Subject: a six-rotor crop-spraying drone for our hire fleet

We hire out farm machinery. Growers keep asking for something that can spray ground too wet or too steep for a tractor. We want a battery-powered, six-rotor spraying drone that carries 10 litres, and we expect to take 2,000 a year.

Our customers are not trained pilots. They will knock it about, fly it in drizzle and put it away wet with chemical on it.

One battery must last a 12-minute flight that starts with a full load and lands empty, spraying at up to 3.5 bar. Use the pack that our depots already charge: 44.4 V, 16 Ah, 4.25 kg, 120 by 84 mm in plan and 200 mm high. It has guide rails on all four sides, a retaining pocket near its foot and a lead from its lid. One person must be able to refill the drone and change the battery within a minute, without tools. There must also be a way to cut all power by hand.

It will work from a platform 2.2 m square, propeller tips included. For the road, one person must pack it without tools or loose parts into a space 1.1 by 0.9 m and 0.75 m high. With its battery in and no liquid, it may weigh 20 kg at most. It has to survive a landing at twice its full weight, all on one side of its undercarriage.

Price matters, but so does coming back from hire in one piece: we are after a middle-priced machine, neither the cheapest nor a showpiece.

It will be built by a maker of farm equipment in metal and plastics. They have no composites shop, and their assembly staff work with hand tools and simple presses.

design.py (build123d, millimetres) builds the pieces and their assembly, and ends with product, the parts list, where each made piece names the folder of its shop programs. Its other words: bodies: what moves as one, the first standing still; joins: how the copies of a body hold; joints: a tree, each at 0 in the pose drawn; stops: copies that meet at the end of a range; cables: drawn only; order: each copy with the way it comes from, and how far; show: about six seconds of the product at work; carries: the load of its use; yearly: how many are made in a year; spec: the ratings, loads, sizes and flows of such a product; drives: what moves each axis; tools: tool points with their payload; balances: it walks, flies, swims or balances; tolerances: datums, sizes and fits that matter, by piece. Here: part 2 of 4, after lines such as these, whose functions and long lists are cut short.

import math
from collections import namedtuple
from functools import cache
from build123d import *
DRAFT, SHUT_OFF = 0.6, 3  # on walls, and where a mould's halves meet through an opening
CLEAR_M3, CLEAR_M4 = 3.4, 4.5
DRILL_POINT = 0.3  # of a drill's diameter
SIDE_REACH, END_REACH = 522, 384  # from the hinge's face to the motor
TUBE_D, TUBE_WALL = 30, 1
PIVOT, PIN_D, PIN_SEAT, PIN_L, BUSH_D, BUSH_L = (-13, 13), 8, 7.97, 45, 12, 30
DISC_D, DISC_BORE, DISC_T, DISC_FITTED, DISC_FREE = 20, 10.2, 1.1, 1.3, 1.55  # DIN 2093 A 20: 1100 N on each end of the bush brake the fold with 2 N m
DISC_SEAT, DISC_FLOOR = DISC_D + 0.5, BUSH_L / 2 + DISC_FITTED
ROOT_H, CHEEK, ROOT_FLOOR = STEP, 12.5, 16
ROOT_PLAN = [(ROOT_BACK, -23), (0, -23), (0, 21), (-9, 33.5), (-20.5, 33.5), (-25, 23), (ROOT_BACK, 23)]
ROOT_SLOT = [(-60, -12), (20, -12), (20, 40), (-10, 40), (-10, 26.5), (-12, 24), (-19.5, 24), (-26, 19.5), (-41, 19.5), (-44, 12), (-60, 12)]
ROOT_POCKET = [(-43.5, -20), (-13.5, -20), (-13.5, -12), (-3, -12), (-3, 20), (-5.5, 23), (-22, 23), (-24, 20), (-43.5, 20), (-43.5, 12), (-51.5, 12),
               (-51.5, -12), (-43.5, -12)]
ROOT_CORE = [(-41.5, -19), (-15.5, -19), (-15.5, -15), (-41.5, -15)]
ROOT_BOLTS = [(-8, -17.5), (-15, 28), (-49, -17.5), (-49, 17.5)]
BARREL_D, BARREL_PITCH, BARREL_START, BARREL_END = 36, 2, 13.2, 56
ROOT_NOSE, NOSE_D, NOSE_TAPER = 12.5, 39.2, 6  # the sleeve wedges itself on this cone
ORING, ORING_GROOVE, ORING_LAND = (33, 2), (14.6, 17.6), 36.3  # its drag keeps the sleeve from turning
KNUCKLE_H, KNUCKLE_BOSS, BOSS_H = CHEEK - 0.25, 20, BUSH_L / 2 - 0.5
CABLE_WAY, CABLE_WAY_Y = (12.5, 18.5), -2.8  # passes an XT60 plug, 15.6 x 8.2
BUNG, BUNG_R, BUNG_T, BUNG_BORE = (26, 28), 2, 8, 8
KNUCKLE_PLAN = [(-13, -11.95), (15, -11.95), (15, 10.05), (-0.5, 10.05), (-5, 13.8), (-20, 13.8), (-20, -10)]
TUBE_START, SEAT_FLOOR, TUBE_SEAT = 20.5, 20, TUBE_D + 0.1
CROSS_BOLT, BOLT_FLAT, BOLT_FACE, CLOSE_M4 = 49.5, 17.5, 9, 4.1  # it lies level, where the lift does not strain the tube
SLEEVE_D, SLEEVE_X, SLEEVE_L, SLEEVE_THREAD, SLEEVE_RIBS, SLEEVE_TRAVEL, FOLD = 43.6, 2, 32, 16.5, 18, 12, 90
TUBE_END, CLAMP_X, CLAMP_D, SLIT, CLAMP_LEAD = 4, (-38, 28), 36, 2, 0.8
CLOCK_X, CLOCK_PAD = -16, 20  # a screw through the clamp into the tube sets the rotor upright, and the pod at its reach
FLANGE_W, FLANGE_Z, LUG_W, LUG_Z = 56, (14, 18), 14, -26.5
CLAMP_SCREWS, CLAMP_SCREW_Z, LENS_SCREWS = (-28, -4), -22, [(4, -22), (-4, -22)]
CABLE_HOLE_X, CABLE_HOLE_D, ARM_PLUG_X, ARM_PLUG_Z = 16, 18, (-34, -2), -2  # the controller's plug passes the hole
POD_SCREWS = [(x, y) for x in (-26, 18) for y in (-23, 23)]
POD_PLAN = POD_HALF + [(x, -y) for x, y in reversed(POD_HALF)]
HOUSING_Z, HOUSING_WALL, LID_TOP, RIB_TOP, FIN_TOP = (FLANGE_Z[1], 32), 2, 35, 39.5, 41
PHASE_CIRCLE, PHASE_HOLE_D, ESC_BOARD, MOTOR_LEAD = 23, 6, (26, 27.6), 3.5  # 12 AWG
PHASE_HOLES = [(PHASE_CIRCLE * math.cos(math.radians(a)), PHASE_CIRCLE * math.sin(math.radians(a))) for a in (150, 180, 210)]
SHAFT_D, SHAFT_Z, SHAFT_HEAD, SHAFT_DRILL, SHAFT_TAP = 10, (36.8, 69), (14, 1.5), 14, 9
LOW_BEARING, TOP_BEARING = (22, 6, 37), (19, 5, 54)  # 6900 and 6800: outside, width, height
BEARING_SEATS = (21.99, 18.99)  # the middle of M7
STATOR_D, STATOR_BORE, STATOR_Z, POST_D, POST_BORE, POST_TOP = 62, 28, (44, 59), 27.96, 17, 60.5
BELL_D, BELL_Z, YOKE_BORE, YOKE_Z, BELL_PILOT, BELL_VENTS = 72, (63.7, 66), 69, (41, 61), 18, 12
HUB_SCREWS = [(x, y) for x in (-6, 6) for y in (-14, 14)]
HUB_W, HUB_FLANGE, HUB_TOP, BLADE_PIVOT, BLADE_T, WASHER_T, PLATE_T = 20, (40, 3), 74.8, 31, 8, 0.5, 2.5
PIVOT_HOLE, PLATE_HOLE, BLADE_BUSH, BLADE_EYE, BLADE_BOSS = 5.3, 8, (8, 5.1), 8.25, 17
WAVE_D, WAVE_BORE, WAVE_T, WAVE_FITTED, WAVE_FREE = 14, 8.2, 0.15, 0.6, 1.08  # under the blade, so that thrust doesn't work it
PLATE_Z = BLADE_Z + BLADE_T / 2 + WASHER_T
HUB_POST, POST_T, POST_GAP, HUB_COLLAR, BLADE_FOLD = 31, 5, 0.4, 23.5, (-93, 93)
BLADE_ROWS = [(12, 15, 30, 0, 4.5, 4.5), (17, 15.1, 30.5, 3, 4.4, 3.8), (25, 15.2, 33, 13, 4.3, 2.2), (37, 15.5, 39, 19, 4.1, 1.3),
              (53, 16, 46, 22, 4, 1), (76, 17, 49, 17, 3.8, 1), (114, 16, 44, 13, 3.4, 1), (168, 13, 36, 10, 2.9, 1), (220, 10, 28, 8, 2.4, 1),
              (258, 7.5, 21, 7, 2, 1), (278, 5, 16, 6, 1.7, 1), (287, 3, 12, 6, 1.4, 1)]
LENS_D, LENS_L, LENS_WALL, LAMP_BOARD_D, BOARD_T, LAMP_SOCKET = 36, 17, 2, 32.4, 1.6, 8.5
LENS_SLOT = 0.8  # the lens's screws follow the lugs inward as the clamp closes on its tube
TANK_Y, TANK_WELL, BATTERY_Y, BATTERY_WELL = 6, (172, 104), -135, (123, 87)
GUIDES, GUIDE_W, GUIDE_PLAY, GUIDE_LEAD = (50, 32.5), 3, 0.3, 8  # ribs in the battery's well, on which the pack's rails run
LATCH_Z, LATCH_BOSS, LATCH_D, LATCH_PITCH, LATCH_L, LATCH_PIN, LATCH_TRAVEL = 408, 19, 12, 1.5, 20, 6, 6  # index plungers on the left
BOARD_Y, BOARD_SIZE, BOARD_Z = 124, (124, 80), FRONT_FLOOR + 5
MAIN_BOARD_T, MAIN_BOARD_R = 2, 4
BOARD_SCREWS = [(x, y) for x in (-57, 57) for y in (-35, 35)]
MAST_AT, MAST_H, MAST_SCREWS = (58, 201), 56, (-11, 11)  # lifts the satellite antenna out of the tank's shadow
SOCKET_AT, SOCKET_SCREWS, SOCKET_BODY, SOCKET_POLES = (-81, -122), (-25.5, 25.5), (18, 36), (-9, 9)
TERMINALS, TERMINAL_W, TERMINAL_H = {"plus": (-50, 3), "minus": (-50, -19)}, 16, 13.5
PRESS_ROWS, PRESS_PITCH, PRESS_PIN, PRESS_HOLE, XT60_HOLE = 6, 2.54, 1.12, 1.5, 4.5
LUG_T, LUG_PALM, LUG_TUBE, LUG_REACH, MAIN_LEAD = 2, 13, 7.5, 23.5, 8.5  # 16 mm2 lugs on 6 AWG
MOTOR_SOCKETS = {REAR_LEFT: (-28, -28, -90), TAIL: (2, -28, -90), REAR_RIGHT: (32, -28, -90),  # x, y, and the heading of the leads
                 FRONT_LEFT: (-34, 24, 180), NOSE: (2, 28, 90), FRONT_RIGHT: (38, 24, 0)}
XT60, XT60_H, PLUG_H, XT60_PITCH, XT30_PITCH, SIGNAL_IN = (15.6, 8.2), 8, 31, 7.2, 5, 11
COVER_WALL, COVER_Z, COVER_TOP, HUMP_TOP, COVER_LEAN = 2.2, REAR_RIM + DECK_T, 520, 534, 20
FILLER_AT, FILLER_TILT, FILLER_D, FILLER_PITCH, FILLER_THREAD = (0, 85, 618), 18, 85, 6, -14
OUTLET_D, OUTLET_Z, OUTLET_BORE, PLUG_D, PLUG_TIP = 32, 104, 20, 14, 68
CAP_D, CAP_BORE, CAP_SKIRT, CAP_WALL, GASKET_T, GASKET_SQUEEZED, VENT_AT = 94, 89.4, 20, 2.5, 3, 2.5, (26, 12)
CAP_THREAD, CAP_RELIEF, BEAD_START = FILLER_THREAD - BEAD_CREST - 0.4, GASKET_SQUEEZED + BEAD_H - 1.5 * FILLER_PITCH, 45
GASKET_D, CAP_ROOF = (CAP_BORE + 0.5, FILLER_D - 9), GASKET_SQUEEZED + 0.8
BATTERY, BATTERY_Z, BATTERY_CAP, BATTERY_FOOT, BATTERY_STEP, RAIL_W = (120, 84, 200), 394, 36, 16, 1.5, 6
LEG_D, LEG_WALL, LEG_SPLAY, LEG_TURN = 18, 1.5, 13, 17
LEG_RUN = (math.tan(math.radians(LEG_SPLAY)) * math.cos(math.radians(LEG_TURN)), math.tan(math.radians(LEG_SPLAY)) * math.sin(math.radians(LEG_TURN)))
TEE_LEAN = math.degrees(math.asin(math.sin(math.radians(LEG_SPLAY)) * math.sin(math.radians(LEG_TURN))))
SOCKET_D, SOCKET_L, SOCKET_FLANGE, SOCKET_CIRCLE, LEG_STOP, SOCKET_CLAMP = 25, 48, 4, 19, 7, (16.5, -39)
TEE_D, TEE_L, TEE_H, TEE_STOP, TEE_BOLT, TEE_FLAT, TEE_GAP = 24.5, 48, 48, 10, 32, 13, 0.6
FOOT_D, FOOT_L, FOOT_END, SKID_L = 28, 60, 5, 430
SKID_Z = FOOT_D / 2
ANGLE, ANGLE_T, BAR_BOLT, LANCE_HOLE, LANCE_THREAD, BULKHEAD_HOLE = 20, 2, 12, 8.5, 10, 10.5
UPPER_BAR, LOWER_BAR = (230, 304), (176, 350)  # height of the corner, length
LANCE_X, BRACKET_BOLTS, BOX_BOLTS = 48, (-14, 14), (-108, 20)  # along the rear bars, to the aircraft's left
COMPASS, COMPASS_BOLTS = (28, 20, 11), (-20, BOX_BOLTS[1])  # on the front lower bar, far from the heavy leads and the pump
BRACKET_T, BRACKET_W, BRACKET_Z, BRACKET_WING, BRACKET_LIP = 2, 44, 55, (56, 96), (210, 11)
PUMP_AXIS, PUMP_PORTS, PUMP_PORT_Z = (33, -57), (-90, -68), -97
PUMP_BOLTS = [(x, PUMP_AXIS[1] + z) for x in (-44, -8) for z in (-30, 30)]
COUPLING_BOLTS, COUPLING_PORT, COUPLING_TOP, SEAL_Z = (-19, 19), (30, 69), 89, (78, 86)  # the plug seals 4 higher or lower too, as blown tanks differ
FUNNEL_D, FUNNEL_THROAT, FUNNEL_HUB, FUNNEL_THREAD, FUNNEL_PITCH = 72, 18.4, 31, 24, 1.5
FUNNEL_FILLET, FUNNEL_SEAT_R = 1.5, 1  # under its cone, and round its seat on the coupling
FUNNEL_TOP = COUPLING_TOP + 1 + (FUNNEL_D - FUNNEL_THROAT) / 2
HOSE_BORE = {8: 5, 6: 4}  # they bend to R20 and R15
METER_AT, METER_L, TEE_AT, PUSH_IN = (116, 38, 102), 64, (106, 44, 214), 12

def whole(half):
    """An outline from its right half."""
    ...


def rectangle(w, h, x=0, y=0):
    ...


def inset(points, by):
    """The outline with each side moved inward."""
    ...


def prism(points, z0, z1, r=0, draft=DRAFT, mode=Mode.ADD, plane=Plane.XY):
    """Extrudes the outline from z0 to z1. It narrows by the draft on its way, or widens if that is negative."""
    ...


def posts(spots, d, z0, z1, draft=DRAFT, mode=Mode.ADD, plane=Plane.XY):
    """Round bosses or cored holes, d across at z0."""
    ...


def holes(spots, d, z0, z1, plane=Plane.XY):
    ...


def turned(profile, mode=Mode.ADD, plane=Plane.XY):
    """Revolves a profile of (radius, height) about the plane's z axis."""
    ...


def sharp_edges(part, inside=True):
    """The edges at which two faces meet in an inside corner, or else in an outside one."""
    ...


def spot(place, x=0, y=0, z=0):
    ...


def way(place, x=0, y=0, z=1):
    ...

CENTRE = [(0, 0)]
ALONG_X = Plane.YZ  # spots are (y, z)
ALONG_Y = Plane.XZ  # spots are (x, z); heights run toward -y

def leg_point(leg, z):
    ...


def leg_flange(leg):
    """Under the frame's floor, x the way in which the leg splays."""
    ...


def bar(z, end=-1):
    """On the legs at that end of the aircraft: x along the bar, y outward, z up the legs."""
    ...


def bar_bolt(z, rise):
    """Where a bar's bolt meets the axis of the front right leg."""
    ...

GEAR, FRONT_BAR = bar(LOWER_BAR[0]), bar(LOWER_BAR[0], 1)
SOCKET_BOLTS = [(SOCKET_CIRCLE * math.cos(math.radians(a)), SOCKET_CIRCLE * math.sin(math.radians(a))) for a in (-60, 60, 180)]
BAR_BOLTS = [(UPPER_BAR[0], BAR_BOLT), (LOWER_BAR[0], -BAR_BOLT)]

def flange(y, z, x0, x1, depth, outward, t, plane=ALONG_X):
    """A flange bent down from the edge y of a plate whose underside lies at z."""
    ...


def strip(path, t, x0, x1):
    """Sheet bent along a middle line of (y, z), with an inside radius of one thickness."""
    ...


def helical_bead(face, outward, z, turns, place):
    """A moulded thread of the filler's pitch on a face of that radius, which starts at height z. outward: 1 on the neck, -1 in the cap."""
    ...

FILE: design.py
@cache
def cap_body():
    top = CAP_ROOF + CAP_WALL
    with BuildPart() as cap:
        posts(CENTRE, CAP_D + 0.6, -CAP_SKIRT, top, 1.2)
        fillet(cap.edges().sort_by(Axis.Z)[-1], 2)
        for k in range(12):
            prism(rectangle(4, 5, CAP_D / 2 - 0.6), -CAP_SKIRT, top - 3, 1, 1, plane=Plane(Rot(0, 0, 30 * k)))
        holes(CENTRE, GASKET_D[1] - 1, 0, CAP_ROOF)
        holes([VENT_AT], 8, CAP_ROOF, top)
    return cap.part


@cache
def make_tank_cap():
    r = CAP_BORE / 2 + 0.05
    with BuildPart() as cap:
        add(cap_body())
        holes(CENTRE, CAP_BORE, -CAP_SKIRT, GASKET_SQUEEZED)
        with BuildPart():
            helical_bead(CAP_BORE / 2, -1, CAP_THREAD - 1.25 * FILLER_PITCH, 3.5, Rot(0, 0, BEAD_START - 90))
            turned([(r + 1, -CAP_SKIRT), (r, -CAP_SKIRT), (r - 2, 2 - CAP_SKIRT), (r - 2, CAP_RELIEF - 2), (r + 1, CAP_RELIEF + 1)], Mode.INTERSECT)  # both ends are chamfered
    return cap.part


def make_ring(outside, bore, h):
    with BuildPart() as ring:
        turned([(bore / 2, 0), (outside / 2, 0), (outside / 2, h), (bore / 2, h)])
    return ring.part


def make_cap_gasket():
    return make_ring(*GASKET_D, GASKET_T)


def make_vent():
    """With its breather tube, which arches toward the cap's rim."""
    top = CAP_WALL + 5
    with BuildPart() as vent:
        turned([(1, -2), (4, -2), (4.6, 0), (4, 0), (4, CAP_WALL), (8, CAP_WALL), (8, top - 2), (6, top), (1, top)])
        with BuildLine(ALONG_X) as arch:
            FilletPolyline((0, top), (0, top + 8), (26, top + 8), (26, CAP_WALL + 2), radius=7)
        sweep(Pos(0, 0, top) * Face(Wire.make_circle(1.5), [Wire.make_circle(1)]), arch.line)
    return vent.part


def make_outlet_valve():
    """Spin-welded on the tank's outlet."""
    r, tip, neck = PLUG_D / 2, PLUG_TIP - OUTLET_Z, OUTLET_D / 2
    with BuildPart() as valve:
        turned([(4, tip), (r - 2, tip), (r, tip + 3), (r, -11.5), (20, 1.5), (20, 11), (neck, 11), (neck, 2), (neck - 2, 0), (8, 0), (8, 36), (0, 36), (0, 34), (6.5, 34), (6.5, 0), (4, -2)])
        with Locations((0, 0, 17)):  # the strainer's windows
            Box(20, 4, 28, mode=Mode.SUBTRACT)
            Box(4, 20, 28, mode=Mode.SUBTRACT)
    return valve.part


# ======================================================================== battery

def make_battery():
    (w, d, h), (x, y) = BATTERY, GUIDES
    with BuildPart() as battery:
        prism(inset(rectangle(w, d), BATTERY_STEP), 0, h, 5, 0)
        for z0, z1 in ((0, BATTERY_FOOT), (h - BATTERY_CAP, h)):
            prism(rectangle(w, d), z0, z1, 6, 0)
        chamfer([*battery.edges().group_by(Axis.Z)[0], *battery.edges().group_by(Axis.Z)[-1]], 2)
        prism(rectangle(w, d), BATTERY_FOOT, BATTERY_FOOT + 6, 6, 20)  # the foot runs out into the waist
        for s in (1, -1):  # rails, flush with foot and lid
            prism(rectangle(RAIL_W, d, s * x), BATTERY_FOOT, h - BATTERY_CAP, draft=0)
            prism(rectangle(w, RAIL_W, 0, s * y), BATTERY_FOOT, h - BATTERY_CAP, draft=0)
        for s in (1, -1):  # sunk panels, and the charge button
            prism(rectangle(w - 32, h - 66, 0, h / 2 - 10), s * (d / 2 - 3), s * d, 5, 0, Mode.SUBTRACT, ALONG_Y)
            prism(rectangle(d - 30, h - 66, 0, h / 2 - 10), s * (w / 2 - 2.5), s * w, 3, 0, Mode.SUBTRACT, ALONG_X)
        prism(rectangle(22, 15, 0, h - 12), w / 2 - 2, w, 4, 0, Mode.SUBTRACT, ALONG_X)
        posts([(0, h - 12)], 9, w / 2 - 2, w / 2 - 0.5, 0, plane=ALONG_X)
        with BuildPart(mode=Mode.SUBTRACT):  # the lid's seam
            prism(rectangle(w + 2, d + 2), h - BATTERY_CAP + 7, h - BATTERY_CAP + 8, draft=0)
            prism(rectangle(w - 1, d - 1), 0, h, 5.5, 0, Mode.SUBTRACT)
        holes(inset(rectangle(w, d), 8), 6.5, h - 3, h)  # the lid's screws
        posts(inset(rectangle(w, d), 8), 5, h - 3, h - 1, 15)
        prism(rectangle(10, 9, 0, LATCH_Z - BATTERY_Z + 1.2), -w / 2, 5.5 - w / 2, 1, 0, Mode.SUBTRACT, ALONG_X)  # the latch's pocket
    return battery.part


def make_battery_strap():
    with BuildPart() as strap:
        with BuildSketch(ALONG_Y) as band:
            with BuildLine():
                ThreePointArc((-30, 0), (13, 20), (56, 0))
                Line((56, 0), (53, 0))
                ThreePointArc((53, 0), (13, 18), (-27, 0))
                Line((-27, 0), (-30, 0))
            make_face()
        extrude(amount=10, both=True)
    return strap.part


def make_battery_lead():
    """The sleeved lead and its plug; origin: the socket's flange."""
    top = BATTERY_Z + BATTERY[2] - COVER_Z
    with BuildPart() as lead:
        with BuildLine(ALONG_Y) as path:
            Line((0, 40), (0, top + 4))
            TangentArc((0, top + 4), (34, top + 4), tangent=(0, 1))
            Line((34, top + 4), (34, top))
        sweep(Pos(0, 0, 40) * Face(Wire([Edge.make_ellipse(10, 15)])), path.line)
        prism(inset(rectangle(*SOCKET_BODY), -3), 4, 40, 4, 0)
        prism(inset(rectangle(*SOCKET_BODY), -0.2), 4, 23, 2, 0, Mode.SUBTRACT)
    return lead.part


def make_battery_socket():
    with BuildPart() as socket:
        prism(rectangle(*SOCKET_BODY), -12, 22, 2, 0)
        chamfer(socket.edges().group_by(Axis.Z)[-1], 1.5)
        prism(rectangle(21, 59), 0, 3, 6, 0)
        holes([(0, y) for y in SOCKET_SCREWS], CLEAR_M3, 0, 3)
        holes([(0, y) for y in SOCKET_POLES], 10, 4, 22)
    return socket.part


# ======================================================================== hinge and arm

def nose_radius(x):
    return NOSE_D / 2 - x * math.tan(math.radians(NOSE_TAPER))


@cache
def root_half(stock=0):
    """stock: what the casting has more in the spring's seat and the pin's hole."""
    with BuildPart() as half:
        prism(ROOT_PLAN, 0, ROOT_H, 3, 1)
        with BuildPart():  # the nose, which the sleeve encloses
            posts(CENTRE, 2 * nose_radius(-2), -2, ROOT_NOSE + 1, NOSE_TAPER, plane=ALONG_X)
            prism(rectangle(2 * ROOT_NOSE, 50), 0, ROOT_H, 0, 1, Mode.INTERSECT)
        prism(ROOT_SLOT, 0, CHEEK, 0, SHUT_OFF, Mode.SUBTRACT)
        with BuildPart(mode=Mode.SUBTRACT):
            prism(ROOT_POCKET, ROOT_H, ROOT_FLOOR, 2, 2.5)
            posts([PIVOT], DISC_SEAT + 6, ROOT_FLOOR, DISC_FLOOR + 3.5, 2.5, Mode.SUBTRACT)
            posts([PIVOT], PIN_D + 7, ROOT_FLOOR, ROOT_H, 2.5, Mode.SUBTRACT)
            for rib in (rectangle(3.2, 12, PIVOT[0], PIVOT[1] + 6), rectangle(12, 3.2, PIVOT[0] + 6, PIVOT[1])):
                prism(rib, ROOT_FLOOR, ROOT_H, 0, 2.5, Mode.SUBTRACT)
        prism(ROOT_CORE, ROOT_FLOOR, 3.5, 1.5, 2.5, Mode.SUBTRACT)
        posts(ROOT_BOLTS, CLEAR_M4 - 0.1, 0, ROOT_H, -1, Mode.SUBTRACT)
        posts([PIVOT], DISC_SEAT - 2 * stock, CHEEK, DISC_FLOOR - stock, 3 if stock else 0, Mode.SUBTRACT)
        posts([PIVOT], PIN_SEAT - 2 * stock, ROOT_H, CHEEK, 2 if stock else 0, Mode.SUBTRACT)
    return half.part


def make_root_half_a(stock=0):
    return root_half(stock)


@cache
def make_root_half_b(stock=0):
    with BuildPart() as half:
        add(mirror(root_half(stock), Plane.XY, mode=Mode.PRIVATE))
    return half.part


def make_disc_spring():
    with BuildPart() as disc:
        turned([(DISC_BORE / 2, 0), (DISC_D / 2, DISC_FITTED - DISC_T), (DISC_D / 2, DISC_FITTED), (DISC_BORE / 2, DISC_T)])
    return disc.part


def make_o_ring():
    bore, cord = ORING
    with BuildPart() as ring:
        Torus((bore + cord) / 2, cord / 2)
    return ring.part


@cache
def make_hinge_grommet():
    """Closed-cell foam that shuts the root's tunnel round the harness."""
    with BuildPart() as bung:
        prism(rectangle(*BUNG), 0, BUNG_T, BUNG_R, 0)
        holes(CENTRE, BUNG_BORE, 0, BUNG_T)
    return bung.part


def cable_bore(mode=Mode.SUBTRACT):
    prism(rectangle(*CABLE_WAY, CABLE_WAY_Y), SEAT_FLOOR + 1, -22, 3.2, 1, mode, ALONG_X)
    posts(CENTRE, TUBE_D - 3, SEAT_FLOOR, SEAT_FLOOR - 1, 30, mode, ALONG_X)


@cache
def knuckle_body(stock=0):
    """stock: what the casting has more on the barrel."""
    with BuildPart() as knuckle:
        for s in (1, -1):
            prism(KNUCKLE_PLAN, 0, s * KNUCKLE_H, 2, SHUT_OFF)
            posts([PIVOT], KNUCKLE_BOSS, 0, s * BOSS_H, 2)
        r = BARREL_D / 2
        turned([(0, BARREL_START), (r - 0.8, BARREL_START + 0.4), (r + stock, BARREL_START + 1.2 + stock), (r + stock, BARREL_END - 1 - stock), (r - 1, BARREL_END),
                (0, BARREL_END)], plane=ALONG_X)
        for s in (1, -1):  # coves where the tongue meets the barrel
            with BuildPart():
                prism(rectangle(1.2, 1.2, BARREL_START, s * (KNUCKLE_H + 0.4)), -9, 10.5, draft=0, plane=ALONG_Y)
                holes([(BARREL_START - 0.7, s * (KNUCKLE_H + 0.95))], 2, -9, 10.5, ALONG_Y)
        cable_bore()
    return knuckle.part


@cache
def make_knuckle():
    r = TUBE_SEAT / 2
    with BuildPart() as knuckle:
        add(knuckle_body())
        turned([(0, SEAT_FLOOR), (r, SEAT_FLOOR), (r, BARREL_END - 0.5), (r + 0.5, BARREL_END), (0, BARREL_END)], Mode.SUBTRACT, ALONG_X)
        turned([(d / 2, x) for d, ends in ((ORING[0], ORING_GROOVE), (NOSE_D, ORING_GROOVE[::-1])) for x in ends], Mode.SUBTRACT, ALONG_X)
        holes([PIVOT], BUSH_D, -BOSS_H, BOSS_H)
        holes([(CROSS_BOLT, 0)], CLOSE_M4, -20, 20, ALONG_Y)
        for s in (1, -1):  # spot faces for the cross bolt
            holes([(CROSS_BOLT, 0)], BOLT_FACE, s * BOLT_FLAT, s * 20, ALONG_Y)
    return knuckle.part


@cache
def make_lock_sleeve():
    r, mouth_r, land = BARREL_D / 2, nose_radius(SLEEVE_X), ORING_LAND / 2
    cone = (mouth_r - land) / math.tan(math.radians(NOSE_TAPER))
    with BuildPart() as sleeve:
        posts(CENTRE, SLEEVE_D, 0, SLEEVE_L, 1.2)
        for k in range(SLEEVE_RIBS):
            prism(rectangle(3, 2.6, SLEEVE_D / 2 - 0.7), 0, SLEEVE_L - 7, 0.8, plane=Plane(Rot(0, 0, 360 / SLEEVE_RIBS * k)))
        turned([(0, 0), (mouth_r, 0), (land, cone), (land - 0.04, SLEEVE_THREAD - 0.2), (r, SLEEVE_THREAD), (r, SLEEVE_L), (0, SLEEVE_L)], Mode.SUBTRACT)
    return sleeve.part


def tube_length(reach):
    return reach - TUBE_START + TUBE_END


def arm_tube(reach):
    with BuildPart() as tube:
        posts(CENTRE, TUBE_D, 0, tube_length(reach), 0, plane=ALONG_X)
        holes(CENTRE, TUBE_D - 2 * TUBE_WALL, 0, tube_length(reach), ALONG_X)
        holes([(CROSS_BOLT - TUBE_START, 0)], CLOSE_M4, -20, 20, ALONG_Y)
        holes([(reach - TUBE_START + CLOCK_X, 0)], CLOSE_M4, 0, -20, ALONG_Y)
    return tube.part


def make_side_arm_tube():
    return arm_tube(SIDE_REACH)


def make_end_arm_tube():
    return arm_tube(END_REACH)


# ======================================================================== motor pod

def clamp_section():
    with BuildSketch() as section:
        Circle(CLAMP_D / 2)
        with Locations((0, sum(FLANGE_Z) / 2)):
            RectangleRounded(FLANGE_W, FLANGE_Z[1] - FLANGE_Z[0], 1)
        with Locations((0, LUG_Z)):
            RectangleRounded(LUG_W, 14, 1.5, align=(Align.CENTER, Align.MIN))
        Polygon(*whole([(15, 9), (15, 15)]), align=None)
        with Locations((CLOCK_PAD, 0)):
            RectangleRounded(6, 8.5, 1, align=(Align.MAX, Align.CENTER))
        Circle(TUBE_SEAT / 2, mode=Mode.SUBTRACT)
    return section.sketch


@cache
def make_pod_clamp():
    with BuildPart() as clamp:
        extrude(ALONG_X.offset(CLAMP_X[0]) * clamp_section(), CLAMP_X[1] - CLAMP_X[0], dir=(1, 0, 0))
        prism(rectangle(SLIT, -LUG_Z, 0, LUG_Z / 2), *CLAMP_X, draft=0, mode=Mode.SUBTRACT, plane=ALONG_X)
        holes([(x, CLAMP_SCREW_Z) for x in CLAMP_SCREWS], CLEAR_M4, 0, LUG_W, ALONG_Y)
        holes([(x, CLAMP_SCREW_Z) for x in CLAMP_SCREWS], 4, 0, -LUG_W, ALONG_Y)
        holes([(CLOCK_X, 0)], 4, 0, -CLOCK_PAD, ALONG_Y)
        posts(CENTRE, TUBE_SEAT + 2 * CLAMP_LEAD, CLAMP_X[0], CLAMP_X[0] + 2, 45, Mode.SUBTRACT, ALONG_X)
        holes(POD_SCREWS, CLEAR_M3, *FLANGE_Z)
        holes([(CABLE_HOLE_X, 0)], CABLE_HOLE_D, 10, FLANGE_Z[1])
        holes(LENS_SCREWS, 3, CLAMP_X[1], CLAMP_X[1] - 8, ALONG_X)
    return clamp.part


@cache
def make_controller_housing():
    low, top = HOUSING_Z
    with BuildPart() as housing:
        prism(POD_PLAN, top, low, 6, 1.5)
        with BuildPart(mode=Mode.SUBTRACT) as room:
            prism(inset(POD_PLAN, HOUSING_WALL), top, low + HOUSING_WALL, 4, 1.5)
            fillet(room.faces().sort_by(Axis.Z)[0].edges(), 1)
            posts(POD_SCREWS, 8, low, top, 1, Mode.SUBTRACT)
        posts(POD_SCREWS, CLEAR_M3, low, top, -1.5, Mode.SUBTRACT)
        holes([(CABLE_HOLE_X, 0)], CABLE_HOLE_D, low, low + HOUSING_WALL)
    return housing.part


def make_speed_controller():
    with BuildPart() as esc:
        prism(rectangle(88, 36, -16), *ESC_BOARD, 3, 0)
        prism(rectangle(62, 34, -27), HOUSING_Z[0] + HOUSING_WALL, ESC_BOARD[0], 1, 0)  # power stage, potted on the floor
        prism(rectangle(10, 10, 18, 8), ESC_BOARD[1], ESC_BOARD[1] + 1.4, 0, 0)
        for y in (-11, 0, 11):
            prism(rectangle(18, 8, -48, y), ESC_BOARD[1], ESC_BOARD[1] + 3.5, 1, 0)
        posts(PHASE_HOLES, 7, ESC_BOARD[1], ESC_BOARD[1] + 2.8, 0)  # the stator's bullet plugs enter these sockets as the motor is set on
        posts(PHASE_HOLES, 6, ESC_BOARD[1] + 2.8, ESC_BOARD[1] + 1, 45, Mode.SUBTRACT)
        holes(PHASE_HOLES, MOTOR_LEAD + 0.1, ESC_BOARD[0] - 3, ESC_BOARD[1] + 2.8)
    return esc.part


def bearing_bore():
    """Radius and height of the motor base's bore, from below. The lower shoulder takes the thrust, the upper one the rotor's weight."""
    (low_d, top_d), (_, low_w, low_z), top_z = BEARING_SEATS, LOW_BEARING, TOP_BEARING[2]
    return [(0, HOUSING_Z[1]), (low_d / 2 + 0.5, HOUSING_Z[1]), (low_d / 2, HOUSING_Z[1] + 0.5), (low_d / 2, low_z + low_w), (POST_BORE / 2, low_z + low_w),
            (POST_BORE / 2, top_z), (top_d / 2, top_z), (top_d / 2, POST_TOP - 0.5), (top_d / 2 + 0.5, POST_TOP), (0, POST_TOP)]


@cache
def motor_base_body():
    with BuildPart() as base:
        prism(POD_PLAN, HOUSING_Z[1], LID_TOP, 6, 2)
        posts(CENTRE, STATOR_BORE + 4, LID_TOP, STATOR_Z[0], 1.5)
        posts(POD_SCREWS, 7.6, LID_TOP, RIB_TOP, 2)
        for k in range(12):
            prism(rectangle(17, 2, 23), LID_TOP, RIB_TOP, 0, 2, plane=Plane(Rot(0, 0, 15 + 30 * k)))
        for y in range(-18, 19, 6):
            prism(rectangle(23, 2.2, -51.5, y), LID_TOP, FIN_TOP, 0, 2)
        holes(PHASE_HOLES, PHASE_HOLE_D, HOUSING_Z[1], LID_TOP)
    return base.part


@cache
def make_motor_base():
    with BuildPart() as base:
        add(motor_base_body())
        posts(CENTRE, POST_D, STATOR_Z[0], POST_TOP, 0)
        chamfer(base.edges().sort_by(Axis.Z)[-1], 0.5)
        turned(bearing_bore(), Mode.SUBTRACT)
        holes(POD_SCREWS, 3, HOUSING_Z[1], RIB_TOP)
    return base.part


def make_stator():
    """24 wound teeth."""
    with BuildPart() as stator:
        with BuildSketch(Plane.XY.offset(STATOR_Z[0])):
            Circle(STATOR_D / 2)
            Circle(STATOR_BORE / 2, mode=Mode.SUBTRACT)
            with PolarLocations(STATOR_D / 2, 24):
                Rectangle(4, 1.6, mode=Mode.SUBTRACT)
        extrude(amount=STATOR_Z[1] - STATOR_Z[0])
        with PolarLocations(24, 24, start_angle=7.5):
            with Locations((0, 0, sum(STATOR_Z) / 2)):
                Box(9, 4.6, STATOR_Z[1] - STATOR_Z[0] + 5)
    return stator.part


def make_magnet_ring():
    """The bell's steel yoke with its 28 magnets."""
    with BuildPart() as ring:
        with BuildSketch(Plane.XY.offset(STATOR_Z[0])):
            Circle(BELL_D / 2 - 1)
            Circle(STATOR_D / 2 + 0.4, mode=Mode.SUBTRACT)
            with PolarLocations(STATOR_D / 2 + 1, 28):
                Rectangle(4.6, 1.4, mode=Mode.SUBTRACT)
        extrude(amount=STATOR_Z[1] - STATOR_Z[0])
        turned([(YOKE_BORE / 2, YOKE_Z[0]), (BELL_D / 2, YOKE_Z[0]), (BELL_D / 2, YOKE_Z[1]), (YOKE_BORE / 2, YOKE_Z[1])])
    return ring.part


BELL_SPIGOT, BELL_BORE, BELL_NOSE = YOKE_BORE - 0.04, SHAFT_D - 0.04, BELL_PILOT - 0.03
BELL_SPIGOT_Z, BELL_BOSS_Z = YOKE_Z[1] - 1.7, TOP_BEARING[2] + TOP_BEARING[1]


def bell_vents(mode=Mode.SUBTRACT):
    for k in range(BELL_VENTS):
        prism(rectangle(8, 9, BELL_D / 2 - 2), BELL_SPIGOT_Z - 1, BELL_Z[0] - 0.4, 0, 3, mode, Plane(Rot(0, 0, 360 / BELL_VENTS * (k + 0.5))))


@cache
def bell_body(stock=0):
    """stock: what the casting has more at the spigot, under the boss and on the propeller's seat."""
    (under, top), r, spigot = BELL_Z, BELL_D / 2, BELL_SPIGOT / 2 + stock
    with BuildPart() as bell:
        turned([(0, BELL_BOSS_Z - stock), (6.3, BELL_BOSS_Z - stock), (6.5, POST_TOP + 0.8), (8.8, POST_TOP + 1), (9, under), (32.2, under), (32.5, BELL_SPIGOT_Z),
                (spigot - stock / 4, BELL_SPIGOT_Z), (spigot, YOKE_Z[1] - stock), (r, YOKE_Z[1] - stock), (r - 0.1, top - 1), (r - 1.1 - stock, top + stock),
                (BELL_NOSE / 2 + 1.2 * stock, top + stock), (BELL_NOSE / 2 + stock, SHAFT_Z[1] - 0.5 - stock), (BELL_NOSE / 2 - 0.5, SHAFT_Z[1]),
                (SHAFT_D / 2 + 0.6, SHAFT_Z[1]), (SHAFT_D / 2 - 1, SHAFT_Z[1] - 1.6), (0, SHAFT_Z[1] - 1.6)])
        posts(HUB_SCREWS, 6.4, under, POST_TOP + 0.8, 2)
        for k in range(BELL_VENTS):  # vanes that throw the cooling air out through the vents between them
            prism(rectangle(13, 1.8, 26.5), under, under - 1.5, 0, 3, plane=Plane(Rot(0, 0, 360 / BELL_VENTS * k)))
        bell_vents()
    return bell.part


@cache
def make_bell():
    with BuildPart() as bell:
        add(bell_body())
        holes(CENTRE, BELL_BORE, BELL_BOSS_Z, SHAFT_Z[1])
        holes(HUB_SCREWS, 3, POST_TOP, BELL_Z[1])
    return bell.part


@cache
def make_motor_shaft():
    (low, top), r, (head, head_h) = SHAFT_Z, SHAFT_D / 2, SHAFT_HEAD
    with BuildPart() as shaft:
        turned([(2, low), (r - 0.5, low), (r, low + 0.5), (r, top), (head / 2, top), (head / 2, top + head_h), (0, top + head_h),
                (0, low + SHAFT_DRILL), (1.65, low + SHAFT_DRILL - 1), (1.65, low + SHAFT_TAP), (2, low + SHAFT_TAP)])
    return shaft.part


def bearing_rings(size, race):
    outside, width, _ = size
    return make_ring(race, SHAFT_D, width), make_ring(outside, race + 0.5, width)


BLADE_PIVOTS = [(-BLADE_PIVOT, 0), (BLADE_PIVOT, 0)]


def hub_room(stock=0, mode=Mode.SUBTRACT):
    """What is cored out of the hub from below."""
    low = BELL_Z[1] - stock
    posts(CENTRE, BELL_PILOT - 2 * stock, low, HUB_TOP, 2 if stock else 0, mode)
    for s in (1, -1):
        prism(rectangle(12, 14.8, s * 18.5), low, HUB_TOP - 3, 3, 2.5, mode)


@cache
def hub_body(stock=0):
    """stock: what the casting has more on its underside and in its bore."""
    low, (flange_d, flange_t) = BELL_Z[1], HUB_FLANGE
    with BuildPart() as hub:
        posts(CENTRE, flange_d, low - stock, low + flange_t, 3)
        posts(CENTRE, HUB_COLLAR, low + flange_t, HUB_TOP, 1.5)
        prism(rectangle(2 * BLADE_PIVOT + HUB_W, HUB_W), low - stock, HUB_TOP, HUB_W / 2 - 0.5, 1.5)
        for s in (1, -1):  # two pillars with a window between them stop the blades; the top plate seats on the blades' bushes
            prism(rectangle(POST_T, HUB_W - 1, s * (HUB_POST - POST_T) / 2), HUB_TOP, PLATE_Z - POST_GAP, 2, 1.5)
        hub_room(stock)
        holes(HUB_SCREWS, CLEAR_M3, low - stock, low + flange_t)
    return hub.part


@cache
def make_propeller_hub():
    with BuildPart() as hub:
        add(hub_body())
        holes(BLADE_PIVOTS, 5, BELL_Z[1], HUB_TOP)
    return hub.part


@cache
def make_hub_plate():
    with BuildPart() as plate:
        with BuildSketch():
            SlotCenterToCenter(2 * BLADE_PIVOT, HUB_W)
            with Locations(*BLADE_PIVOTS):
                Circle(PIVOT_HOLE / 2, mode=Mode.SUBTRACT)
            Circle(PLATE_HOLE / 2, mode=Mode.SUBTRACT)
        extrude(amount=PLATE_T)
    return plate.part


@cache
def make_blade_bush():
    """The bolt clamps it between hub and plate, and the blade turns on it."""
    return make_ring(*BLADE_BUSH, PLATE_Z - HUB_TOP)


def make_wave_washer():
    wave, turns = (WAVE_FITTED - WAVE_T) / 2, [math.radians(a) for a in range(0, 360, 10)]
    rims = [Edge.make_spline([(d / 2 * math.cos(a), d / 2 * math.sin(a), wave + wave * math.cos(3 * a)) for a in turns], periodic=True) for d in (WAVE_BORE, WAVE_D)]
    with BuildPart() as washer:
        extrude(Face.make_surface_from_curves(*rims), WAVE_T, dir=(0, 0, 1))
    return washer.part


def blade_line(row, side):
    """Points across the blade from the leading edge: its back (side 1), its face (-1) or its middle (0)."""
    x, lead, chord, pitch, thick, edge = row
    slope, width = math.tan(math.radians(pitch)), chord * math.cos(math.radians(pitch))
    points = []
    for u in (0, 0.06, 0.16, 0.3, 0.5, 0.75, 1):
        full = math.sin(math.pi * u ** 0.6)
        y = lead - u * width
        camber = 0.5 * (thick - edge) * 4 * u * (1 - u)
        points.append(Vector(x, y, (y - 6) * slope + camber + side * (edge + (thick - edge) * full) / 2))
    return points


@cache
def make_anticlockwise_blade():
    sections = []
    for row in BLADE_ROWS:
        back, face = blade_line(row, 1), blade_line(row, -1)
        steps = list(range(len(back)))
        sections.append(Wire([Edge.make_spline(back, parameters=steps), Edge.make_line(back[-1], face[-1]),
                              Edge.make_spline(face[::-1], parameters=steps), Edge.make_line(face[0], back[0])]))
    x, half, *_, tab = BLADE_ROWS[0]
    with BuildPart() as blade:
        with BuildSketch():
            Circle(half)
            Rectangle(x, 2 * half, align=(Align.MIN, Align.CENTER))
            with Locations((-half, 0)):  # a flat keeps the gate's scar off the hub
                Rectangle(1.6, 2 * half, mode=Mode.SUBTRACT)
        extrude(amount=tab / 2, both=True)
        for s in (1, -1):  # a boss round the eye carries the blade's pull, 2 kN at top speed
            posts(CENTRE, BLADE_BOSS, s * BLADE_T / 2, s * tab / 2, -20)
        holes(CENTRE, BLADE_EYE, -BLADE_T, BLADE_T)
        loft([Face(s) for s in sections])
    return blade.part


@cache
def make_clockwise_blade():
    with BuildPart() as blade:
        add(mirror(make_anticlockwise_blade(), Plane.XZ, mode=Mode.PRIVATE))
    return blade.part


def lens_room():
    """The hollow for the lamps, and the seat of their board."""
    with BuildPart() as room:
        posts(CENTRE, LENS_D - 2 * LENS_WALL - 0.6, 0, LENS_L - LENS_WALL, 3)
        fillet(room.edges().sort_by(Axis.Z)[-1], 6)
        posts(CENTRE, LAMP_BOARD_D + 0.4, 0, BOARD_T + 0.1, 2)
    return room.part


@cache
def make_lamp_lens():
    with BuildPart() as lens:
        posts(CENTRE, LENS_D, 0, LENS_L, 3)
        fillet(lens.edges().sort_by(Axis.Z)[-1], 8)
        prism(rectangle(16, 14, 0, LUG_Z + 7), 0, 2.5, 3, 3)
        add(lens_room(), mode=Mode.SUBTRACT)
        with BuildSketch():
            with Locations(*[(x - math.copysign(LENS_SLOT / 2, x), y) for x, y in LENS_SCREWS]):
                SlotCenterToCenter(LENS_SLOT, CLEAR_M3)
        extrude(amount=2.5, mode=Mode.SUBTRACT)
    return lens.part


def make_lamp_board():
    with BuildPart() as board:
        posts(CENTRE, LAMP_BOARD_D, 0, BOARD_T, 0)
    return board.part


def press_pins(x=0, y=0):
    return [spot(place, x, y)[:2] for place in GridLocations(PRESS_PITCH, PRESS_PITCH, PRESS_ROWS, PRESS_ROWS).local_locations]

def make_distribution_board():
    with BuildPart() as board:
        prism(rectangle(*BOARD_SIZE), 0, MAIN_BOARD_T, MAIN_BOARD_R, 0)
        holes(BOARD_SCREWS, 3.2, 0, MAIN_BOARD_T)
        holes([p for at in TERMINALS.values() for p in press_pins(*at)], PRESS_HOLE, 0, MAIN_BOARD_T)
        holes([spot(Pos(x, y) * Rot(0, 0, heading), 0, s * XT60_PITCH / 2)[:2] for x, y, heading in MOTOR_SOCKETS.values() for s in (1, -1)], XT60_HOLE, 0, MAIN_BOARD_T)
    return board.part


def make_terminal():
    """A brass block with a blind M8 thread."""
    with BuildPart() as terminal:
        prism(rectangle(TERMINAL_W, TERMINAL_W), 0, TERMINAL_H, 1, 0)
        with Locations(*press_pins()):  # the corners of its square pins cut into the holes' copper
            Box(PRESS_PIN, PRESS_PIN, MAIN_BOARD_T + 1.5, align=(Align.CENTER, Align.CENTER, Align.MAX))
        holes(CENTRE, 8, 2, TERMINAL_H)
    return terminal.part


def make_cable_lug():
    r, crimp = LUG_TUBE / 2, LUG_REACH - 11
    with BuildPart() as lug:
        posts(CENTRE, LUG_PALM, 0, LUG_T, 0)
        prism([(0, -LUG_PALM / 2), (crimp + 2, -r / 2), (crimp + 2, r / 2), (0, LUG_PALM / 2)], 0, LUG_T, draft=0)
        posts([(0, r + 0.1)], LUG_TUBE, crimp - 1, LUG_REACH, 0, plane=ALONG_X)
        holes([(0, r + 0.1)], LUG_TUBE - 2, crimp, LUG_REACH, ALONG_X)
        holes(CENTRE, 8.4, 0, LUG_T)
    return lug.part


def xt60_outline(by=0):
    """Two bevelled corners key it."""
    x, y = (v / 2 for v in XT60)
    return inset([(x, -y), (x, y), (2.5 - x, y), (-x, y - 2.5), (-x, 2.5 - y), (2.5 - x, -y)], by)


def make_motor_socket():
    with BuildPart() as socket:
        prism(xt60_outline(), 0, XT60_H, draft=0)
        prism(xt60_outline(0.9), XT60_H, 2 * XT60_H - 0.5, draft=0)
        posts([(s * XT60_PITCH / 2, 0) for s in (1, -1)], XT60_HOLE - 0.3, 0, -MAIN_BOARD_T - 1.5, 0)
    return socket.part


def make_motor_plug():
    """Angled: its leads leave its cap sideways."""
    with BuildPart() as plug:
        prism(xt60_outline(), XT60_H, PLUG_H - 7, draft=0)
        prism(rectangle(XT60[0], XT60[1] + 2), PLUG_H - 7, PLUG_H, 1, 0)
        prism(xt60_outline(0.9), XT60_H, 2 * XT60_H, 0, 0, Mode.SUBTRACT)
    return plug.part


def make_arm_plug():
    """A mated pair, which comes out of the tube with the pod."""
    (x0, x1), middle = ARM_PLUG_X, sum(ARM_PLUG_X) / 2
    with BuildPart() as pair:
        for start, end, by in ((x0, middle - 0.2, 0), (x0, x1, 0.9), (middle + 0.2, x1, 0)):
            prism(xt60_outline(by), start, end, draft=0, plane=ALONG_X)
    return pair.part


# ======================================================================== landing gear

SOCKET_SEAT = Plane(Rot(0, LEG_SPLAY, 0))


@cache
def socket_body():
    seat = SOCKET_SEAT
    corners = [(x * 1.75 * math.cos(math.radians(LEG_SPLAY)), y * 1.75) for x, y in SOCKET_BOLTS]
    with BuildPart() as socket:
        prism(corners, 10, -14, 7.5, 1)
        split(bisect_by=seat.offset(-SOCKET_FLANGE), keep=Keep.TOP)
        posts(CENTRE, SOCKET_D + 0.6, 5, -SOCKET_L)
        prism(rectangle(14, 10.8, 15), 5, -SOCKET_L, 1.5, 0.5)  # the clamp's lugs
        split(bisect_by=seat, keep=Keep.BOTTOM)
        posts(CENTRE, LEG_D - 0.4, -SOCKET_L, -LEG_STOP, mode=Mode.SUBTRACT)
        posts(CENTRE, LEG_D + 1.4, -SOCKET_L, 2 - SOCKET_L, 30, Mode.SUBTRACT)
        posts(CENTRE, LEG_D - 3.6, -LEG_STOP, 6, -1, Mode.SUBTRACT)
        with BuildPart(mode=Mode.SUBTRACT):  # the slit
            prism(rectangle(20, 3.6, 15), -SOCKET_L, -LEG_STOP - 0.5, 0, 0.55)
            split(bisect_by=seat.offset(-SOCKET_FLANGE), keep=Keep.BOTTOM)
    return socket.part


@cache
def make_leg_socket():
    with BuildPart() as socket:
        add(socket_body())
        turned([(0, -SOCKET_L), (LEG_D / 2, -SOCKET_L), (LEG_D / 2, -LEG_STOP), (0, LEG_D * DRILL_POINT - LEG_STOP)], Mode.SUBTRACT)
        holes(SOCKET_BOLTS, CLEAR_M4, 0, -SOCKET_FLANGE, SOCKET_SEAT)
        holes([SOCKET_CLAMP], CLEAR_M4, -6, 6, ALONG_Y)
    return socket.part


def leg_length(end):
    return (leg_flange((1, end)).position - leg_point((1, end), SKID_Z)).length - TEE_STOP - LEG_STOP


def leg_bar_holes():
    return [(bar_bolt(z, rise) - leg_point((1, 1), SKID_Z)).length - TEE_STOP for z, rise in BAR_BOLTS]


def leg_tube(end):
    with BuildPart() as leg:
        add(make_ring(LEG_D, LEG_D - 2 * LEG_WALL, leg_length(end)))
        holes([(0, TEE_BOLT - TEE_STOP)], CLEAR_M4, -10, 10, ALONG_X)
        holes([(0, z) for z in leg_bar_holes()], CLEAR_M4, -10, 10, ALONG_Y)
    return leg.part


def make_front_leg():
    return leg_tube(1)


def make_rear_leg():
    return leg_tube(-1)


SKID_AXIS = Plane(Rot(TEE_LEAN - 90, 0, 0))


def tee_troughs(mode=Mode.SUBTRACT):
    posts(CENTRE, LEG_D + 0.02, -TEE_L, TEE_L, 0, mode, SKID_AXIS)
    posts(CENTRE, LEG_D, 0, TEE_H + 30, 0, mode)


@cache
def make_right_tee_half():
    """Two halves are bolted round the leg and the skid."""
    bolts = [(0, 0), (0, TEE_BOLT)]
    with BuildPart() as half:
        posts(CENTRE, TEE_D + 0.5, -TEE_L, TEE_L, 0, plane=SKID_AXIS)
        posts(CENTRE, TEE_D, 0, TEE_H + 5, 0)
        posts(bolts, 10.5, 0, TEE_FLAT, 2, plane=ALONG_X)
        prism(rectangle(TEE_L, 2 * TEE_H), TEE_GAP / 2, TEE_FLAT, 0, 1.5, Mode.INTERSECT, ALONG_X)
        tee_troughs()
        holes(bolts, CLEAR_M4, 0, TEE_FLAT, ALONG_X)
    return half.part


@cache
def make_left_tee_half():
    with BuildPart() as half:
        add(mirror(make_right_tee_half(), Plane.YZ, mode=Mode.PRIVATE))
    return half.part


SKID_BOLT = leg_point((1, 1), SKID_Z).Y


def make_skid():
    with BuildPart() as skid:
        posts(CENTRE, LEG_D, -SKID_L / 2, SKID_L / 2, 0, plane=ALONG_Y)
        holes(CENTRE, LEG_D - 2 * LEG_WALL, -SKID_L / 2, SKID_L / 2, ALONG_Y)
        holes([(-SKID_BOLT, 0), (SKID_BOLT, 0)], CLEAR_M4, -10, 10, ALONG_X)
    return skid.part


@cache
def make_skid_foot():
    with BuildPart() as foot:
        posts(CENTRE, FOOT_D, -FOOT_L, FOOT_END, 0)
        fillet(foot.edges().sort_by(Axis.Z)[-1], 5)
        holes(CENTRE, LEG_D - 0.8, -FOOT_L, 0)
    return foot.part


def angle_bar(length, lance_hole, z, rise):
    s = math.copysign(1, rise)
    with BuildPart() as angle:
        prism([(0, 0), (ANGLE, 0), (ANGLE, s * ANGLE_T), (ANGLE_T, s * ANGLE_T), (ANGLE_T, s * ANGLE), (0, s * ANGLE)], -length / 2, length / 2, draft=0, plane=ALONG_X)
        holes([(side * bar_bolt(z, rise).X, rise) for side in (-1, 1)], CLEAR_M4, 0, -ANGLE_T, ALONG_Y)
        holes([(LANCE_X, BAR_BOLT)], lance_hole, 0, s * ANGLE_T)
    return angle.part


def make_upper_bar():
    return angle_bar(UPPER_BAR[1], LANCE_HOLE, *BAR_BOLTS[0])


def make_lower_bar():
    with BuildPart() as lower:
        add(angle_bar(LOWER_BAR[1], BULKHEAD_HOLE, *BAR_BOLTS[1]))
        holes([(x, -BAR_BOLT) for x in BRACKET_BOLTS], CLEAR_M4, 0, -ANGLE_T, ALONG_Y)
        holes([(x, BAR_BOLT) for x in {*BOX_BOLTS, *COMPASS_BOLTS}], CLEAR_M4, 0, -ANGLE_T)
    return lower.part


# ======================================================================== spray gear

@cache
def make_pump_bracket():
    """Hangs between the lower bars, and carries the pump and the tank's coupling."""
    middle, floor = ANGLE_T + BRACKET_T / 2, BRACKET_Z + BRACKET_T / 2
    _, y, z = spot(GEAR, 0, middle, -5)
    foot = y - (z - floor) * LEG_RUN[1]
    arm = Plane(GEAR * Location(ALONG_Y))
    with BuildPart() as bracket:
        strip([(y, z), (foot, floor), (-foot, floor), (-y, z)], BRACKET_T, -BRACKET_W / 2, BRACKET_W / 2)
        prism([(-BRACKET_WING[0], -BRACKET_WING[1]), (0, -BRACKET_WING[1]), (0, -5), (-BRACKET_W / 2, -5), (-BRACKET_WING[0], -19)], -ANGLE_T, -ANGLE_T - BRACKET_T, draft=0, plane=arm)
        for s in (1, -1):  # lips make a channel of its span
            flange(s * BRACKET_W / 2, BRACKET_Z, -BRACKET_LIP[0] / 2, BRACKET_LIP[0] / 2, BRACKET_LIP[1], s, BRACKET_T, ALONG_Y)
        holes(PUMP_BOLTS, CLEAR_M4, 0, -6, arm)
        for end in (-1, 1):
            holes([(x, -BAR_BOLT) for x in BRACKET_BOLTS], CLEAR_M4, 0, -6, Plane(bar(LOWER_BAR[0], end) * Location(ALONG_Y)))
        holes([(0, TANK_Y + y) for y in COUPLING_BOLTS], CLEAR_M4, BRACKET_Z, BRACKET_Z + BRACKET_T)
        for y in (-72, 78):
            prism(rectangle(22, 70, 0, y), BRACKET_Z, BRACKET_Z + BRACKET_T, 8, 0, Mode.SUBTRACT)
    return bracket.part


def make_pump():
    """Foot, motor and diaphragm head, in the rear lower bar's coordinates."""
    y, z = PUMP_AXIS
    back = ANGLE_T + BRACKET_T
    with BuildPart() as pump:
        prism(rectangle(50, 72, -26, z), -back, -back - 3, 5, 0, plane=ALONG_Y)
        prism(rectangle(40, 24, -26, z), -back, -y, draft=0, plane=ALONG_Y)
        posts([PUMP_AXIS], 50, -56, 0, 0, plane=ALONG_X)
        prism(rectangle(52, 52, y, z), -101, -56, 9, 0, plane=ALONG_X)
        holes([(y + a, z + b) for a in (-18, 18) for b in (-18, 18)], 6, -101, -98, ALONG_X)
        holes(PUMP_BOLTS, CLEAR_M4, -back, -back - 3, ALONG_Y)
        holes([PUMP_AXIS], 8.1, -50, 0, ALONG_X)
        holes([(x, y) for x in PUMP_PORTS], 10, z - 26, z - 18)
        holes([(x, y) for x in PUMP_PORTS], 6, z - 18, z)
        holes([PUMP_AXIS], 24, -95, -62, ALONG_X)
    return pump.part


def make_pump_rotor():
    with BuildPart() as bell:
        turned([(0, -49), (4, -49), (4, 0.5), (23, 0.5), (23, 19), (20, 22), (0, 22)])
    return bell.part


def elbow(inlet, hose, reach=26):
    """A push-in elbow with its corner at the origin: the hose enters from +x."""
    posts(CENTRE, hose + 7, -7, reach - 3, 0, plane=ALONG_X)
    posts(CENTRE, hose + 5, reach - 3, reach, 0, plane=ALONG_X)
    holes(CENTRE, hose, reach - PUSH_IN, reach, ALONG_X)
    holes(CENTRE, inlet, -inlet / 2, reach, ALONG_X)


def make_pump_elbow(hose):
    rise = PUMP_AXIS[1] - 26 - PUMP_PORT_Z
    with BuildPart() as fitting:
        posts(CENTRE, hose + 6, 0, rise, 0)
        posts(CENTRE, 10, rise, rise + 7, 0)
        elbow(hose - 2, hose)
        holes(CENTRE, hose - 2.5, 0, rise + 7)
    return fitting.part


def make_lance_elbow():
    with BuildPart() as fitting:
        posts(CENTRE, 14, -22, 3, 0)
        elbow(4, 6)
        holes(CENTRE, 8, -22, -22 + PUSH_IN)
        holes(CENTRE, 3.5, -22, 0)
    return fitting.part


LANCE_TOP = 84


def make_lance():
    """A brass lance with its flat-fan nozzle; z = 0 is the top of the lower bar."""
    r = LANCE_THREAD / 2
    with BuildPart() as lance:
        turned([(0.7, -90), (4, -90), (5, -84), (7.5, -84), (7.5, -64), (4, -60), (4, -ANGLE_T), (r, -ANGLE_T), (r, 10), (4, 11), (4, LANCE_TOP), (2, LANCE_TOP), (2, -86)])
        with BuildSketch(Plane.XY.offset(-ANGLE_T)):
            RegularPolygon(7, 6, major_radius=False)
            Circle(2, mode=Mode.SUBTRACT)
        extrude(amount=-5)
    return lance.part


def make_coupling():
    floor, (reach, z), (low, high), bore = BRACKET_Z + BRACKET_T, COUPLING_PORT, SEAL_Z, PLUG_D / 2 + 0.1
    with BuildPart() as socket:
        prism(rectangle(26, 50), floor, floor + 3, 6, 0)
        for d, top in ((26, low - 0.5), (FUNNEL_THREAD, high - 0.5), (FUNNEL_THREAD - FUNNEL_PITCH - 0.4, COUPLING_TOP)):
            posts(CENTRE, d, floor, top, 0)
        fillet(socket.edges().sort_by(Axis.Z)[-1], FUNNEL_SEAT_R)
        posts([(0, z)], 15, 0, reach, 0, plane=ALONG_X)
        turned([(0, floor + 5), (9, floor + 5), (9, low - 2), (bore, low), (bore, high), (FUNNEL_THROAT / 2, COUPLING_TOP), (0, COUPLING_TOP)], Mode.SUBTRACT)
        holes([(0, z)], 6, 0, reach, ALONG_X)
        holes([(0, z)], 8, reach - PUSH_IN, reach, ALONG_X)
        holes([(0, y) for y in COUPLING_BOLTS], CLEAR_M4, floor, floor + 3)
    return socket.part


@cache
def funnel_body():
    rim, hub, low, throat = FUNNEL_D / 2, FUNNEL_HUB / 2, SEAL_Z[0], FUNNEL_THROAT / 2
    with BuildPart() as funnel:
        turned([(throat, low), (hub - 0.3, low), (hub, FUNNEL_TOP - 4 - rim + hub), (rim + 2, FUNNEL_TOP - 2), (rim + 2, FUNNEL_TOP), (rim, FUNNEL_TOP), (throat + 0.1, COUPLING_TOP + 1),
                (throat, COUPLING_TOP)])
        fillet(sharp_edges(funnel.part), FUNNEL_FILLET)
        posts(CENTRE, FUNNEL_THREAD - FUNNEL_PITCH, low, COUPLING_TOP, 0.5, Mode.SUBTRACT)
        fillet(sharp_edges(funnel.part), FUNNEL_SEAT_R)
        posts([(-hub - 2.5, 0), (hub + 2.5, 0)], 3.4, COUPLING_TOP, FUNNEL_TOP, 1, Mode.SUBTRACT)  # drains
    return funnel.part


def make_tank_funnel():
    """Screwed on the coupling, it catches the tank's plug up to 30 off its middle."""
    with BuildPart() as funnel:
        add(funnel_body())
        holes(CENTRE, FUNNEL_THREAD, *SEAL_Z)
    return funnel.part


def make_flow_meter():
    end = METER_L / 2
    with BuildPart() as meter:
        turned([(4, -end), (7, -end), (7, -16), (9, -16), (9, 16), (7, 16), (7, end), (4, end), (4, end - PUSH_IN), (3, end - PUSH_IN), (3, PUSH_IN - end), (4, PUSH_IN - end)], plane=ALONG_X)
        posts(CENTRE, 16, 5, 13, 0)
    return meter.part


def make_hose_tee():
    with BuildPart() as tee:
        posts(CENTRE, 12.5, -22, 22, 0)
        posts(CENTRE, 12, 0, -22, 0, plane=ALONG_Y)
        holes(CENTRE, 4, -22, 22)
        holes(CENTRE, 3.8, 0, -22, ALONG_Y)
        for s in (1, -1):
            holes(CENTRE, 6, s * 22, s * (22 - PUSH_IN))
        holes(CENTRE, 6, -22, PUSH_IN - 22, ALONG_Y)
    return tee.part


def make_pump_controller():
    x0, x1 = BOX_BOLTS
    with BuildPart() as box:
        prism(rectangle(x1 - x0 - 16, 26, (x0 + x1) / 2, BAR_BOLT + 1), 0, 44, 3, 0)
        chamfer(box.edges().group_by(Axis.Z)[-1], 1.5)
        lid, screws_at = -BAR_BOLT - 14, rectangle(x1 - x0 - 32, 30, (x0 + x1) / 2, 22)
        holes(screws_at, 6, lid, lid + 2, ALONG_Y)  # the lid's screws
        posts(screws_at, 4.6, lid + 2, lid + 0.4, 15, plane=ALONG_Y)
        prism(rectangle(x1 - x0 + 12, 14, (x0 + x1) / 2, BAR_BOLT), 0, 2.5, 4, 0)
        holes([(x, BAR_BOLT) for x in BOX_BOLTS], CLEAR_M4, 0, 2.5)
    return box.part


def pump_elbow_place(port):
    return GEAR * Pos(PUMP_PORTS[port], PUMP_AXIS[0], PUMP_PORT_Z) * Rot(0, 0, -90)


def lance_place(end):
    return bar(LOWER_BAR[0], end) * Pos(LANCE_X, BAR_BOLT, 0)


def lance_elbow_place(end):
    return lance_place(end) * Pos(0, 0, LANCE_TOP + 22 - PUSH_IN) * Rot(0, 0, 0 if end > 0 else 180)


def mouth(place, reach=26):
    return spot(place, reach), way(place, 1, 0, 0)


def make_hose(d, start, through, end):
    """start and end: a fitting's mouth and the way out of it. The hose runs straight between bends at the points given."""
    (a, out), (b, back) = [(Vector(p), Vector(v)) for p, v in (start, end)]
    corners = [a - out * PUSH_IN, a + out * 16, *map(Vector, through), b + back * 16, b - back * PUSH_IN]
    edges, last = [], corners[0]
    for k in range(1, len(corners) - 1):
        p, q, r = corners[k - 1:k + 2]
        run = min((q - p).length, (r - q).length) / 2 - 0.5
        m, n = (q - p).normalized(), (r - q).normalized()
        edges += [Edge.make_line(last, q - m * run), Edge.make_tangent_arc(q - m * run, m, last := q + n * run)]
    with BuildPart() as hose:
        sweep(Plane(corners[0], z_dir=out) * Face(Wire.make_circle(d / 2), [Wire.make_circle(HOSE_BORE[d] / 2)]), Wire([*edges, Edge.make_line(last, corners[-1])]), clean=False)
    return hose.part


def make_tank_hose():
    return make_hose(8, ((COUPLING_PORT[0], TANK_Y, COUPLING_PORT[1]), (1, 0, 0)), [], mouth(Pos(METER_AT) * Rot(0, 0, 180), METER_L / 2))


def make_suction_hose():
    return make_hose(8, mouth(Pos(METER_AT), METER_L / 2), [(184, 8, 98), (148, -44, 88), (100, -80, 82)], mouth(pump_elbow_place(0)))


def make_delivery_hose():
    return make_hose(6, mouth(pump_elbow_place(1)), [(72, -66, 88), (104, -8, 122)], mouth(Pos(TEE_AT) * Rot(0, 90, 0), 22))


def make_rear_hose():
    return make_hose(6, mouth(Pos(TEE_AT) * Rot(0, 0, 90), 22), [(112, 112, 208), (150, 158, 226), (205, 140, 250), (232, 60, 262), (205, -60, 270), (150, -124, 276), (60, -132, 273)], mouth(lance_elbow_place(-1)))


def make_front_hose():
    return make_hose(6, mouth(Pos(TEE_AT) * Rot(0, -90, 0), 22), [(108, 62, 274), (104, 104, 276)], mouth(lance_elbow_place(1)))


# ======================================================================== bought modules and fasteners

def make_module(w, d, h):
    """A cased electronics module on its adhesive pad."""
    with BuildPart() as module:
        prism(rectangle(w, d), 0, h, 3, 0)
        chamfer(module.edges().group_by(Axis.Z)[-1], 1)
        prism(rectangle(w - 12, 6, 0, h / 2), -d / 2, -d / 2 + 1.5, 0, 0, Mode.SUBTRACT, ALONG_Y)  # its row of sockets
    return module.part


def make_satellite_receiver():
    """On its mast, under the canopy's roof."""
    with BuildPart() as puck:
        posts(CENTRE, 38, MAST_H, MAST_H + 12, 0)
        fillet(puck.edges().sort_by(Axis.Z)[-1], 4)
        posts(CENTRE, 8, 0, MAST_H, 0)
        prism(rectangle(2 * MAST_SCREWS[1] + 9, 11), 0, COVER_WALL, 4, 0)
        holes([(x, 0) for x in MAST_SCREWS], CLEAR_M3, 0, COVER_WALL)
    return puck.part


def make_compass():
    (w, d, h), (x0, x1) = COMPASS, COMPASS_BOLTS
    with BuildPart() as compass:
        prism(rectangle(w, d, 0, BAR_BOLT), 0, h, 3, 0)
        chamfer(compass.edges().group_by(Axis.Z)[-1], 1)
        prism(rectangle(x1 - x0 + 12, 14, 0, BAR_BOLT), 0, 2.5, 4, 0)
        holes([(x, BAR_BOLT) for x in COMPASS_BOLTS], CLEAR_M4, 0, 2.5)
    return compass.part


def make_antenna():
    """A rubber whip on an elbow; its bulkhead passes the floor, whose underside is z = 0."""
    with BuildPart() as antenna:
        turned([(0, -16), (3.5, -16), (4.5, -15), (4.5, -3), (5.5, -3), (5.5, 0), (3, 0), (3, 9), (0, 9)])
        turned([(0, 0), (3.6, 0), (3.6, 22), (2.6, 86), (1.6, 88), (0, 88)], plane=Plane((0, 0, -11), z_dir=(1, 0, 0)))
    return antenna.part


@cache
def make_screw(name):
    """ISO 4762 and ISO 7380 socket screws and pan-head tapping screws, by their names."""
    standard, size = name.split()
    d, length = map(float, size.lstrip("M").split("x"))
    r, tip = d / 2, 0.12 * d
    shank = [(0, -length), (r - tip, -length), (r, tip - length), (r, 0)]
    if standard == "ISO4762":
        head, h = {3: 2.75, 4: 3.5, 5: 4.25}[d], d
        profile = [*shank, (head, 0), (head, 0.9 * h), (0.9 * head, h), (0, h)]
    elif standard == "ISO7380":
        head, h = 0.95 * d, 0.55 * d
        profile = [*shank, (head, 0), (head, 0.15 * h), (0.9 * head, 0.4 * h), (0.7 * head, 0.76 * h), (0.42 * head, h), (0, h)]
    else:
        head, h = 0.95 * d, 0.83 * d
        profile = [(0, -length), (0.1 * d, -length), (r, 0.8 * d - length), (r, 0), (head, 0), (head, 0.58 * h), (0.65 * head, h), (0, h)]
    with BuildPart() as screw:
        turned(profile)
        with BuildSketch(Plane.XY.offset(h)):
            RegularPolygon(0.3 * d if standard != "ISO4762" else 0.4 * d, 6, major_radius=False)
        extrude(amount=-0.55 * h, mode=Mode.SUBTRACT)
    return screw.part
